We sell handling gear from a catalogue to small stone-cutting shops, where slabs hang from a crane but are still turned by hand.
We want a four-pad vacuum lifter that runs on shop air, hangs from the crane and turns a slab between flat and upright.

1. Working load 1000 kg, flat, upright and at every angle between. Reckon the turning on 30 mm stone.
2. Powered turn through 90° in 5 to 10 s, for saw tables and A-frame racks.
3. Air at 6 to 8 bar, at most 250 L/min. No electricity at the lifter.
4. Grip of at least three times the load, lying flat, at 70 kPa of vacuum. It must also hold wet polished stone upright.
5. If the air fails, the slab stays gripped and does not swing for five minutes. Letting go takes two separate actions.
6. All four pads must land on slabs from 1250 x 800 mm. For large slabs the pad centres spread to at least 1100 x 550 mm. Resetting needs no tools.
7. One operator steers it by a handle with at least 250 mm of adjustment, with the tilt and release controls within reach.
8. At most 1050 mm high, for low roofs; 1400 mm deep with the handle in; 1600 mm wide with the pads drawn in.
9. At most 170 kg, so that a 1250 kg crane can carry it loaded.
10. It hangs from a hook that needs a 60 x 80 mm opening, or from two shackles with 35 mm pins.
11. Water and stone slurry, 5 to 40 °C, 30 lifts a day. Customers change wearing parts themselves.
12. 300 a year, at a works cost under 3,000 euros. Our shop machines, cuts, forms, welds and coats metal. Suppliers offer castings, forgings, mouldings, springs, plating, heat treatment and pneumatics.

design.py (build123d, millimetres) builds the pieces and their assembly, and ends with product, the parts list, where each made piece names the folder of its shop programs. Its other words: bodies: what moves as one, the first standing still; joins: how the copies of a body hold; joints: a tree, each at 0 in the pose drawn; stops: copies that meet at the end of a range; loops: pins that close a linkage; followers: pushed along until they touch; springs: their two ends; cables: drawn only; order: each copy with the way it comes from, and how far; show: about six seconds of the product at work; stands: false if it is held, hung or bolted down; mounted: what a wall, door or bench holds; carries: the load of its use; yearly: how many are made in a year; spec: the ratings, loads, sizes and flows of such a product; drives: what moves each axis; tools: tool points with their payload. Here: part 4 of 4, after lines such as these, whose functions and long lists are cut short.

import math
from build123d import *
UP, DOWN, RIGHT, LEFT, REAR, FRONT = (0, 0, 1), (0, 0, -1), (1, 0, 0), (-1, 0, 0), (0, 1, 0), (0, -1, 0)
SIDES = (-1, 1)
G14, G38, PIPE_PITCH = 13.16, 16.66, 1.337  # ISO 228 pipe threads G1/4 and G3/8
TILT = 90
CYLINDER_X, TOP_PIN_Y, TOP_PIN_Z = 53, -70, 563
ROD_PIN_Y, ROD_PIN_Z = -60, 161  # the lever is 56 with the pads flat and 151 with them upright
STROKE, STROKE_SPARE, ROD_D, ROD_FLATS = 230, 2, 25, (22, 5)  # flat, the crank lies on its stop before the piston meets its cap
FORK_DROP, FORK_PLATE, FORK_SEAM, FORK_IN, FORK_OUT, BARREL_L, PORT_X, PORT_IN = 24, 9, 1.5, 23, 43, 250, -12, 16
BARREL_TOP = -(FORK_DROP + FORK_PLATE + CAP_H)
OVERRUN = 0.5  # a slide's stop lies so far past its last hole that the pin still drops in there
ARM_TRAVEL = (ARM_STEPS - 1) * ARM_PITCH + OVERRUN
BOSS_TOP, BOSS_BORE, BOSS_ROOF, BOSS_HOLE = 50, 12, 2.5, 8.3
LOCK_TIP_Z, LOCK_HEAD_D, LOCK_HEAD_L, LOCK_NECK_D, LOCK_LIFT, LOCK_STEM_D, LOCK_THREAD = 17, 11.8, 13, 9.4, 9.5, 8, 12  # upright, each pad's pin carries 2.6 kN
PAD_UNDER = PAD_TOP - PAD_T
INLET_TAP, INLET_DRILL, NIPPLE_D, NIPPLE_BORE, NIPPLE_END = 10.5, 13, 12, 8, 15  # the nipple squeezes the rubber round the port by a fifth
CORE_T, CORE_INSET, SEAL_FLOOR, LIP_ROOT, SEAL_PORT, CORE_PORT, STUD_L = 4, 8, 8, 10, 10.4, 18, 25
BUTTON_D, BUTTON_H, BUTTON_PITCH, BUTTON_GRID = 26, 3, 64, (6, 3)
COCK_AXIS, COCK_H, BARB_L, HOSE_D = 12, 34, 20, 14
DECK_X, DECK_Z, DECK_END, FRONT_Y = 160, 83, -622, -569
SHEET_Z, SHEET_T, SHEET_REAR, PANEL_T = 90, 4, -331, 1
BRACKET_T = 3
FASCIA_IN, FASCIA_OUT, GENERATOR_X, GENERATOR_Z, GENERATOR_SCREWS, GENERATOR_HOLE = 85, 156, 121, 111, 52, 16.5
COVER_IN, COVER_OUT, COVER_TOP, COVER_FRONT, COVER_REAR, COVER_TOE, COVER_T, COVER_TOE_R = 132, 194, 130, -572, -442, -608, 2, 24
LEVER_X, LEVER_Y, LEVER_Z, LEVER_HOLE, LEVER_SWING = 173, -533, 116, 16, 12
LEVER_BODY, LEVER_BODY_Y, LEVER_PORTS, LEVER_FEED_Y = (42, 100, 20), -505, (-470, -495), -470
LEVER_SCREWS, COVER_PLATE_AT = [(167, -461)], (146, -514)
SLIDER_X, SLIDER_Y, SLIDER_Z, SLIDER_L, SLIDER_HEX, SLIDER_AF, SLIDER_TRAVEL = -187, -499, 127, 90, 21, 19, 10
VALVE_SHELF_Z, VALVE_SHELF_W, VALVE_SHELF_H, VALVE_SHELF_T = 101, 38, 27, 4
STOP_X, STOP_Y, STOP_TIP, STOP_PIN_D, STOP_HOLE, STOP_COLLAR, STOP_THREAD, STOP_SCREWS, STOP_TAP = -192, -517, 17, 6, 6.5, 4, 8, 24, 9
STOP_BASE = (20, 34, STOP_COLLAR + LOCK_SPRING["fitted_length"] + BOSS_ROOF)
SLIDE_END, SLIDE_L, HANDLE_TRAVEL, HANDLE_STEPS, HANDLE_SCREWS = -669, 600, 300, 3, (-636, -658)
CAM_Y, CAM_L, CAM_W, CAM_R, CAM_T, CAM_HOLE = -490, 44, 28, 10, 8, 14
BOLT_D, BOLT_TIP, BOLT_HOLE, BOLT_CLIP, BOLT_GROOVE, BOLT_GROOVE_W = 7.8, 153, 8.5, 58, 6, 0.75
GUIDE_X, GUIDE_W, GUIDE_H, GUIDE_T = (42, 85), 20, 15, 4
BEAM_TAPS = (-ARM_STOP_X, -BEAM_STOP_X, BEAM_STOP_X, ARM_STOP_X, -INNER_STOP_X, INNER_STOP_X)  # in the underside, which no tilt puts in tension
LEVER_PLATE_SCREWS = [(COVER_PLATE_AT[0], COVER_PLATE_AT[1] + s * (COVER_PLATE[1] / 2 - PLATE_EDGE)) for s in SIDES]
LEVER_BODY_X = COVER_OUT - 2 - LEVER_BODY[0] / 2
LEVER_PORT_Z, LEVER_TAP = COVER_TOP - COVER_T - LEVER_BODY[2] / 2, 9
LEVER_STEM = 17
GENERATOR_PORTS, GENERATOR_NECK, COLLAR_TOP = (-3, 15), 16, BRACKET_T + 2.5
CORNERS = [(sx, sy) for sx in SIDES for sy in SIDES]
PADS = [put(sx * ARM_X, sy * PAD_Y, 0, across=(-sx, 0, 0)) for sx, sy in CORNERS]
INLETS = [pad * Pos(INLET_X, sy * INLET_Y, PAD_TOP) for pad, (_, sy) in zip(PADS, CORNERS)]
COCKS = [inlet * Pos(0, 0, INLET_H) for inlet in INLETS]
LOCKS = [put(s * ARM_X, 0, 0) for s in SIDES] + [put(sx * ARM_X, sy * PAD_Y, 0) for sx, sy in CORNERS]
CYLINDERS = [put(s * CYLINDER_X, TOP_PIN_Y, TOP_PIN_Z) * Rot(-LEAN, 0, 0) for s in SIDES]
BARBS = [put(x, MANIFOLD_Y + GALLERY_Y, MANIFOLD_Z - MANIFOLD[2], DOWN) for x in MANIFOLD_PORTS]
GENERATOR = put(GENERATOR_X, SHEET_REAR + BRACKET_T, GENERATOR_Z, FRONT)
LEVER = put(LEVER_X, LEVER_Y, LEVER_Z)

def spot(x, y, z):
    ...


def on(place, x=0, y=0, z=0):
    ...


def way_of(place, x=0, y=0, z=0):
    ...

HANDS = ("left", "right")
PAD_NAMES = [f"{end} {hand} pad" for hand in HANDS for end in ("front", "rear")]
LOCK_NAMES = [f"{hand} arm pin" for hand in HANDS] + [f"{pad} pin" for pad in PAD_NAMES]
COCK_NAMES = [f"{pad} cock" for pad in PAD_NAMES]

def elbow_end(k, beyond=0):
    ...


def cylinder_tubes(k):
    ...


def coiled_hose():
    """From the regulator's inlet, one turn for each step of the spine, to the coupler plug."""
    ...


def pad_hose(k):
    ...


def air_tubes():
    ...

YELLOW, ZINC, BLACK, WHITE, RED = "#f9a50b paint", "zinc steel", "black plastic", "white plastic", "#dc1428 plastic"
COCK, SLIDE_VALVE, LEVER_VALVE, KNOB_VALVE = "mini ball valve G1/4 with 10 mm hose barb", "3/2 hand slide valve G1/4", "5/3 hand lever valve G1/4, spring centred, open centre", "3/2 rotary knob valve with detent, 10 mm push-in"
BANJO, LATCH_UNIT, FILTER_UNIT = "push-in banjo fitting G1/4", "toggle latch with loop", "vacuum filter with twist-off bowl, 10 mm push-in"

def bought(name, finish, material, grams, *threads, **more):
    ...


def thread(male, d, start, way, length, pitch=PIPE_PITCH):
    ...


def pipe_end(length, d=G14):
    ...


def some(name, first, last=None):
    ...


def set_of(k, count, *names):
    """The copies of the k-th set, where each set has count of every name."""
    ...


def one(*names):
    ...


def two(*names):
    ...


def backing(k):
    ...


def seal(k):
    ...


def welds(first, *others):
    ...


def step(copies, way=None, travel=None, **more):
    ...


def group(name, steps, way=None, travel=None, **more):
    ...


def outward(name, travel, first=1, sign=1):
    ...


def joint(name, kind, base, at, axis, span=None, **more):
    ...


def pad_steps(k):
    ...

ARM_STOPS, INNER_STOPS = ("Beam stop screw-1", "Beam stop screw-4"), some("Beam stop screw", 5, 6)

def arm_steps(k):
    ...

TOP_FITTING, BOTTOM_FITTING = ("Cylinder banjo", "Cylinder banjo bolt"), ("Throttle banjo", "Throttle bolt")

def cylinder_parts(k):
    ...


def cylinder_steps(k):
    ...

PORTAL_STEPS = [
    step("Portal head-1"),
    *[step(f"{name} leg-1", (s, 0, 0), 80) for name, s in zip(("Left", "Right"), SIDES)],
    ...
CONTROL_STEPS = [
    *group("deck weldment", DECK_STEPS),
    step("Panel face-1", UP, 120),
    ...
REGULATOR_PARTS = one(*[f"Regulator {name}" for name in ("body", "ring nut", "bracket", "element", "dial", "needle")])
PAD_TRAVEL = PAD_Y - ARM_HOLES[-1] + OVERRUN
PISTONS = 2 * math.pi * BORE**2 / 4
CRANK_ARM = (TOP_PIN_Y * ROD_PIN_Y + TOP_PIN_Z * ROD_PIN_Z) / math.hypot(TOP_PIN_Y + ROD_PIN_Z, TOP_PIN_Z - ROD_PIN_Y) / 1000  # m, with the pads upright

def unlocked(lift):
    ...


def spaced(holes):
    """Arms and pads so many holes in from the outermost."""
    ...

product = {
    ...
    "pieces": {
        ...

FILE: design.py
        "Lever valve": bought(LEVER_VALVE, "aluminium", "aluminium 6061-T6", 210,
                              *[thread(False, G14, (LEVER_BODY_X + LEVER_BODY[0] / 2 - LEVER_X, y - LEVER_Y, LEVER_PORT_Z - LEVER_Z), LEFT, 10) for y in LEVER_PORTS],
                              *[thread(False, d, (x - LEVER_X, y - LEVER_Y, COVER_TOP - COVER_T - LEVER_Z), DOWN, LEVER_TAP, pitch) for d, pitch, places in ((4, 0.7, LEVER_SCREWS), (3, 0.5, LEVER_PLATE_SCREWS)) for x, y in places]),
        "Lever stem": bought(LEVER_VALVE, ZINC, "steel C45", 14, thread(False, 5, (0, 0, LEVER_STEM), DOWN, 9, 0.8)),
        "Lever grip": bought("lever grip with M5 stud", BLACK, "bakelite", 16, thread(True, 5, (0, 0, 0), DOWN, 8, 0.8)),
        "Generator valve": bought(KNOB_VALVE, "aluminium", "aluminium 6061-T6", 115, thread(True, GENERATOR_NECK, (0, 0, 0), UP, COLLAR_TOP, 1), *[thread(False, 4, (s * GENERATOR_SCREWS / 2, 0, 0), DOWN, 8, 0.7) for s in SIDES]),
        "Generator collar": bought("panel ring nut M16 x 1 with scale", WHITE, "ABS", 1, thread(False, GENERATOR_NECK, (0, 0, BRACKET_T), UP, COLLAR_TOP - BRACKET_T, 1)),
        "Generator knob": bought(KNOB_VALVE, RED, "ABS", 4),
        "Lock valve": bought("twin pilot-operated check valve, 10 mm push-in", "aluminium", "aluminium 6061-T6", 170),
        "Throttle": bought("one-way throttle valve, panel mount, 10 mm push-in", "chrome", "aluminium 6061-T6", 70, thread(True, 12, (0, 0, 0), UP, 11, 1)),
        "Venturi": bought("venturi vacuum ejector with pneumatic air-saving valve, -88 kPa, 160 L/min at 5 bar", "aluminium", "aluminium 6061-T6", 140, thread(False, G14, (-8, 0, -40), UP, 10), thread(False, G14, (-25, 0, -20), RIGHT, 9)),
        "Silencer": bought("sintered silencer G1/4", "brass", "sintered bronze", 20, pipe_end(7)),
        "Check valve": bought("vacuum check valve G1/4, 10 mm push-in", "chrome", "brass C360", 55, pipe_end(8)),
        "Vacuum filter": bought(FILTER_UNIT, BLACK, "PBT-GF30", 90),
        "Filter bowl": bought(FILTER_UNIT, "clear", "PC", 12),
    },
    "bodies": {
        "frame": one("Portal head"),
        "beam": one("Main beam", "Crank sleeve", "Crank cap") + two("Crank plate", "Pivot bush", "Beam cap") + set_of(0, len(BEAM_TAPS), "Beam stop screw") + set_of(0, 4, "Clamp screw", "Pivot flange") + set_of(0, 8, "Flange screw"),
        **{f"{hand} cylinder": cylinder_parts(k) + set_of(k, 1, *TOP_FITTING, *BOTTOM_FITTING) + some("Tube tie", 1)[k:] for k, hand in enumerate(HANDS)},
        **{f"{hand} rod": set_of(k, 1, "Piston rod", "Rod nut", "Rod clevis", "Rod pin") + set_of(k + 2, 1, "Pin washer", "Pin circlip") for k, hand in enumerate(HANDS)},
        **{f"{hand} arm": set_of(k, 1, "Arm sleeve", "Arm boss", "Arm gland", "Lock spring") + set_of(k, 2, "Arm tube", "Pad stop screw", "Tube cap") for k, hand in enumerate(HANDS)},
        **{pad: [backing(k), seal(k), f"Lock spring-{k + 3}"]
           + set_of(k, 1, "Holder foot", "Holder box", "Holder lid", "Holder boss", "Holder gland", "Shoe guide", "Pad spring", "Spring shoe", "Shoe clip", "Seal core", "Inlet boss", "Pad cock", "Hose clip")
           + set_of(k, 4, "Pad screw", "Spacer nut", "Foot washer", "Foot nut") + set_of(k, 6, "Seal stud", "Seal washer", "Seal nut", "Cap nut") for k, pad in enumerate(PAD_NAMES)},
        **{name: set_of(k, 1, "Lock pin", "Lock knob") for k, name in enumerate(LOCK_NAMES)},
        **{name: set_of(k, 1, "Cock lever") for k, name in enumerate(COCK_NAMES)},
        "handle": one("Handlebar", "Pendant tray") + two("Slide tube", "Slide plug", "Tee sleeve", "Tee socket", "Grip") + set_of(0, 4, "Handle screw", "Handle nut"),
        "handle lock": one("Lock cam", "Lock shaft", "Shaft circlip", "Handle knob", "Knob screw"),
        **{f"{hand} bolt": set_of(k, 1, "Lock bolt", "Bolt clip") for k, hand in enumerate(HANDS)},
        "slide valve": one("Slide valve sleeve"),
        "stop pin": one("Stop pin", "Stop knob"),
        "tilt lever": one("Lever stem", "Lever grip"),
        "generator knob": one("Generator knob"),
    },
    "joins": [  # MAG fillet welds; the tank is TIG welded
        *welds("Portal head-1", *one("Left leg", "Right leg", "Eye plate"), *some("Cylinder lug", 1, 4)),
        *[join for k, leg in enumerate(one("Left leg", "Right leg")) for join in welds(leg, "Portal tie-1", *set_of(k, 1, "Leg spacer", "Pivot housing"))],
        *welds("Crank sleeve-1", *two("Crank plate")),
        *[[half, "Main beam-1", "clamp"] for half in one("Crank sleeve", "Crank cap")],
        *[join for k in range(2) for join in welds(f"Arm sleeve-{k + 1}", f"Arm boss-{k + 1}", *set_of(k, 2, "Arm tube"))],
        *[join for k in range(1, 5) for join in welds(f"Holder box-{k}", f"Holder foot-{k}", f"Holder lid-{k}") + welds(f"Holder lid-{k}", f"Holder boss-{k}") + welds(backing(k - 1), f"Inlet boss-{k}")],
        *[[f"Holder foot-{k}", f"Shoe guide-{k}", "weld"] for k in range(1, 5)],
        *[[seal(k), f"Seal core-{k + 1}", "overmould"] for k in range(4)],
        *[join for k in range(2) for join in welds(f"Deck tube-{k + 1}", *one("Front tube", "Deck sheet"), *set_of(k, 1, "Deck plug", "Stop boss", "Tank bracket"))],
        *welds("Deck sheet-1", *one("Front tube", "Manifold pad", "Gauge plate", "Generator fascia"), *some("Bolt guide", 1, 4)),
        *welds("Deck tube-1", *two("Valve post")),
        *welds("Valve shelf-1", *two("Valve post")),
        *welds("Deck tube-2", "Lever cover-1"),
        *welds("Tank bracket-2", "Generator fascia-1"),
        *welds("Front tube-1", "Latch tab-1"),
        *welds("Tank shell-1", *two("Tank end", "Tank foot", "Tank boss")),
        *welds("Lock cam-1", "Lock shaft-1"),
        *welds("Handlebar-1", "Pendant tray-1", *two("Tee sleeve")),
        *[[f"Tee sleeve-{k}", f"Tee socket-{k}", "weld"] for k in (1, 2)],
        *welds("Rest bar-1", *two("Rest saddle")),
        ["Regulator dial-1", "Regulator body-1", "press"],
        ["Regulator drain-1", "Regulator bowl-1", "press"],
        *[[cap, tube, "press"] for cap, tube in zip(two("Beam cap") + some("Tube cap", 1, 4) + two("Rest cap"), 2 * one("Main beam") + some("Arm tube", 1, 4) + 2 * one("Rest bar"))],
        *[[grip, "Handlebar-1", "press"] for grip in two("Grip")],
    ],
    "joints": [
        joint("tilt", "hinge", "frame", spot(0, 0, 0), RIGHT, (0, TILT), moves="beam"),
        *[joint(f"{hand} cylinder", "hinge", "frame", on(place), RIGHT) for hand, place in zip(HANDS, CYLINDERS)],
        *[joint(f"{hand} rod", "slide", f"{hand} cylinder", on(place, z=BARREL_TOP - BARREL_L), way_of(place, z=-1), (-STROKE_SPARE, STROKE - STROKE_SPARE)) for hand, place in zip(HANDS, CYLINDERS)],
        *[joint(f"{hand} arm", "slide", "beam", on(LOCKS[k]), (SIDES[k], 0, 0), (-ARM_TRAVEL, OVERRUN), after={LOCK_NAMES[k]: LOCK_LIFT}, holds_by=[f"Lock pin-{k + 1}", "Main beam-1"]) for k, hand in enumerate(HANDS)],
        *[joint(pad, "slide", f"{HANDS[k // 2]} arm", on(PADS[k]), (0, CORNERS[k][1], 0), (-PAD_TRAVEL, 0), comes_out=True, after={LOCK_NAMES[k + 2]: LOCK_LIFT}, holds_by=[f"Lock pin-{k + 3}", f"Arm tube-{k + 1}"]) for k, pad in enumerate(PAD_NAMES)],
        *[joint(name, "slide", name.removesuffix(" pin"), on(place, z=BOSS_TOP), UP, (0, LOCK_LIFT)) for name, place in zip(LOCK_NAMES, LOCKS)],
        *[joint(name, "hinge", PAD_NAMES[k], on(COCKS[k], z=COCK_AXIS), way_of(COCKS[k], y=1), (0, 90), holds_by=set_of(k, 1, "Cock lever", "Pad cock")) for k, name in enumerate(COCK_NAMES)],
        joint("handle", "slide", "frame", spot(DECK_X, CAM_Y, DECK_Z), FRONT, (-OVERRUN, HANDLE_TRAVEL + OVERRUN), after={"handle lock": 90}, holds_by=one("Lock bolt", "Slide tube")),
        joint("handle lock", "hinge", "frame", spot(0, CAM_Y, SHEET_Z), UP, holds_by=one("Lock cam", "Lock bolt")),
        *[joint(f"{hand} bolt", "slide", "frame", spot(s * GUIDE_X[0], CAM_Y, DECK_Z), (s, 0, 0), ((CAM_W - CAM_L) / 2, 1)) for hand, s in zip(HANDS, SIDES)],
        joint("slide valve", "slide", "frame", spot(SLIDER_X, SLIDER_Y, SLIDER_Z), FRONT, (0, SLIDER_TRAVEL), after={"stop pin": LOCK_LIFT}, holds_by=one("Stop pin", "Slide valve sleeve")),
        joint("stop pin", "slide", "frame", spot(STOP_X, STOP_Y, VALVE_SHELF_Z), DOWN, (0, LOCK_LIFT)),
        joint("tilt lever", "hinge", "frame", on(LEVER), RIGHT, (-LEVER_SWING, LEVER_SWING), holds_by="hand"),
        joint("generator knob", "hinge", "frame", on(GENERATOR), FRONT, holds_by=one("Generator knob", "Generator valve")),
    ],
    "stops": [
        *[{"joint": "tilt", "at": 0, "between": [plate, "Portal tie-1"]} for plate in two("Crank plate")],
        *[{"joint": f"{hand} arm", "at": OVERRUN, "between": [f"Arm sleeve-{k + 1}", ARM_STOPS[k]]} for k, hand in enumerate(HANDS)],
        *[{"joint": f"{hand} arm", "at": -ARM_TRAVEL, "between": [f"Arm sleeve-{k + 1}", INNER_STOPS[k]]} for k, hand in enumerate(HANDS)],
        *[{"joint": pad, "at": -PAD_TRAVEL, "between": set_of(k, 1, "Holder box", "Pad stop screw")} for k, pad in enumerate(PAD_NAMES)],
        {"joint": "handle", "at": -OVERRUN, "between": one("Tee socket", "Deck tube")},
        {"joint": "handle", "at": HANDLE_TRAVEL + OVERRUN, "between": one("Slide tube", "Handle stop screw")},
    ],
    "loops": [{"between": [f"{hand} rod", "beam"], "at": list(spot(s * CYLINDER_X, ROD_PIN_Y, ROD_PIN_Z)), "axis": RIGHT} for hand, s in zip(HANDS, SIDES)],
    "followers": [{"joint": f"{hand} bolt", "between": [f"Lock bolt-{k + 1}", "Lock cam-1"], "toward": -1} for k, hand in enumerate(HANDS)],

    "springs": [
        *[{"copy": f"Lock spring-{k + 1}", "from": [name, list(on(place, z=LOCK_TIP_Z + LOCK_HEAD_L))], "to": [name.removesuffix(" pin"), list(on(place, z=BOSS_TOP - BOSS_ROOF))]} for k, (name, place) in enumerate(zip(LOCK_NAMES, LOCKS))],
        {"copy": "Lock spring-7", "from": ["stop pin", list(spot(STOP_X, STOP_Y, VALVE_SHELF_Z - STOP_COLLAR))], "to": ["frame", list(spot(STOP_X, STOP_Y, VALVE_SHELF_Z - STOP_BASE[2] + BOSS_ROOF))]},
        *[{"copy": f"Bolt spring-{k + 1}", "from": [f"{HANDS[k]} bolt", list(spot(s * (BOLT_CLIP + BOLT_GROOVE_W), CAM_Y, DECK_Z))], "to": ["frame", list(spot(s * (GUIDE_X[1] - GUIDE_T / 2), CAM_Y, DECK_Z))]} for k, s in enumerate(SIDES)],
    ],
    # Rated is at 6 bar and peak at 8, with the pads upright; the lock valve traps the air and is the brake.
    # The crank's lever is 56 mm flat, 146 at 30 degrees, 172 at 60 and 151 upright; the slab's moment rises with the sine of the tilt.
    # Upright, a 30 mm slab of 1000 kg asks 1150 N m with the pads: 6 bar holds it, and 7 bar (1340) raises it against up to 140 of bush friction.
    # At 6 bar some 880 kg goes fully upright, and 430 N m starts the tilt from flat.
    "drives": [{"joint": "tilt", "by": one("Cylinder barrel", "Piston rod"), "rated": round(0.6 * PISTONS * CRANK_ARM), "peak": round(0.8 * PISTONS * CRANK_ARM), "speed": 13, "brake": True}],
    # The vacuum draws the slab past the lips onto the seals' buttons.
    "tools": [{"on": "Main beam-1", "at": list(spot(0, 0, PAD_UNDER - SEAL_FLOOR - BUTTON_H)), "payload_kg": 1000}],
    # There are no electrics. The one supply is shop air, 6 to 8 bar, up to 240 L/min: coupler plug, coiled hose, filter-regulator, generator valve's through feed.
    # Tilt: through feed, lever valve; one port through the throttle and one direct to the lock valve; from there to both ends of both cylinders.
    # Up: the panel's throttle meters the air into the cap ends, and the restrictors at the rod ends brake a slab that runs ahead.
    # Down: the flow controls in the cap ports meter the air out, also if a tube comes off; it passes lock valve and throttle freely.
    # The regulators in the rod ports fill the rod ends slowly and only to 4 bar, so the cap ends stay under 10 bar with the rated slab.
    # Generator: generator valve, venturi with its air-saving valve (rests at -80 kPa, wakes at -75) behind a built-in check valve, silencer.
    # Vacuum: pads, cocks, hoses, manifold, gauge tee, filter, slide valve, tank, check valve, venturi. The slide valve shuts the tank off and vents the pads and the gauge.
    "cables": [coiled_hose(), *air_tubes(), *cylinder_tubes(0), *cylinder_tubes(1), *[pad_hose(k) for k in range(4)]],
    # Pipe threads go in with anaerobic sealant. Glands, knobs, seal studs and all screws without a lock nut go in with threadlocker. Bushes and pins are greased.
    "order": [
        *group("portal", PORTAL_STEPS),
        *outward("Pivot bush", 100),
        *[move for k, way in enumerate((LEFT, RIGHT, RIGHT, LEFT)) for move in (step(f"Pivot flange-{k + 1}", way, 20), step(set_of(k, 2, "Flange screw"), way, 25))],
        *group("crank", [step("Crank sleeve-1"), *outward("Crank plate", 100)], FRONT, 130),
        step("Main beam-1", RIGHT, 950),
        step(some("Beam stop screw", 2, 3) + INNER_STOPS, DOWN, 15),
        step("Crank cap-1", DOWN, 30),
        step(some("Clamp screw", 1, 4), DOWN, 75),
        *cylinder_steps(0),
        *cylinder_steps(1),
        *outward("Top pin", 75),
        *outward("Rod pin", 45),
        *[move for name in ("Pin washer", "Pin circlip") for first in (1, 3) for move in outward(name, 9, first, -1)],
        *group("deck", CONTROL_STEPS, FRONT, 100),
        step(two("Deck washer"), REAR, 10),
        step(two("Deck screw"), REAR, 70),
        *group("regulator", [step(REGULATOR_PARTS), step(one("Regulator bowl", "Regulator drain"), DOWN, 70), *[step(set_of(k, 1, "Banjo", "Banjo bolt"), (s, 0, 0), 20) for k, s in enumerate(SIDES)]], FRONT, 30),
        step(two("Regulator screw"), FRONT, 12),
        step("Data plate-1", FRONT, 10),
        step(two("Plate screw"), FRONT, 10),
        *arm_steps(0),
        *arm_steps(1),
        *[move for k in range(4) for move in pad_steps(k)],
        *outward("Beam cap", 25),
        *[step(f"Tube cap-{k + 1}", (0, sy, 0), 25) for k, (_, sy) in enumerate(CORNERS)],
        step("Coupler plug-1", UP, 200),
        step("Tube tie-1", in_place="tied"),
        *group("rest", [step("Rest bar-1"), step(two("Rest saddle"), UP, 20), *outward("Rest cap", 25)], DOWN, 40),
        step(one("Latch base", "Latch loop"), FRONT, 30),
        step(some("Panel screw", 8, 9), FRONT, 10),
    ],
    "show": [
        {"move": unlocked(1), "seconds": 0.3},
        {"move": spaced(1), "seconds": 0.8},
        {"move": spaced(0) | {"handle": HANDLE_TRAVEL}, "seconds": 0.8},
        {"move": unlocked(0), "seconds": 0.3},
        {"move": {"generator knob": 90, **{name: 90 for name in COCK_NAMES}}, "seconds": 0.4},
        {"move": {"tilt lever": LEVER_SWING}, "seconds": 0.2},
        {"move": {"tilt": TILT}, "seconds": 1.8},
        {"move": {"tilt lever": -LEVER_SWING}, "seconds": 0.2},
        {"move": {"tilt": 0}, "seconds": 1.4},
        {"move": {"tilt lever": 0, "stop pin": LOCK_LIFT}, "seconds": 0.2},
        {"move": {"slide valve": SLIDER_TRAVEL}, "seconds": 0.3},
    ],
    "carries": [{"on": [seal(k) for k in range(4)], "newtons": 9810}],
    "stands": False,
    "mounted": one("Eye plate"),  # it hangs on the crane's hook, free to turn and lean
    "spec": {
        "grams": 140000,
        "size": [None, 1230, None],
        "hot": {"Silencer-1": 20},  # it lets out cold air
        "loads": [{"in": "Cylinder barrel-1", "bar": 10}, {"in": "Tank shell-1", "bar": 1}],  # the tank's bar acts from outside
        "flows": [  # these ways carry vacuum, -70 to -80 kPa
            {"of": "air", "bar": 1, "in": list(on(INLETS[0], z=6 - NIPPLE_END)), "out": list(on(COCKS[0], z=COCK_H + BARB_L - 6)), "open": {COCK_NAMES[0]: 90}, "shut": {COCK_NAMES[0]: 0}, "bore": 5},
            {"of": "air", "bar": 1, "in": list(on(BARBS[3], z=4 + BARB_L)), "out": list(elbow_end(4, -2)), "bore": 5},
            {"of": "air", "bar": 1, "in": list(elbow_end(0, -2)), "out": list(elbow_end(1, -2)), "bore": 5},
        ],
    },
}
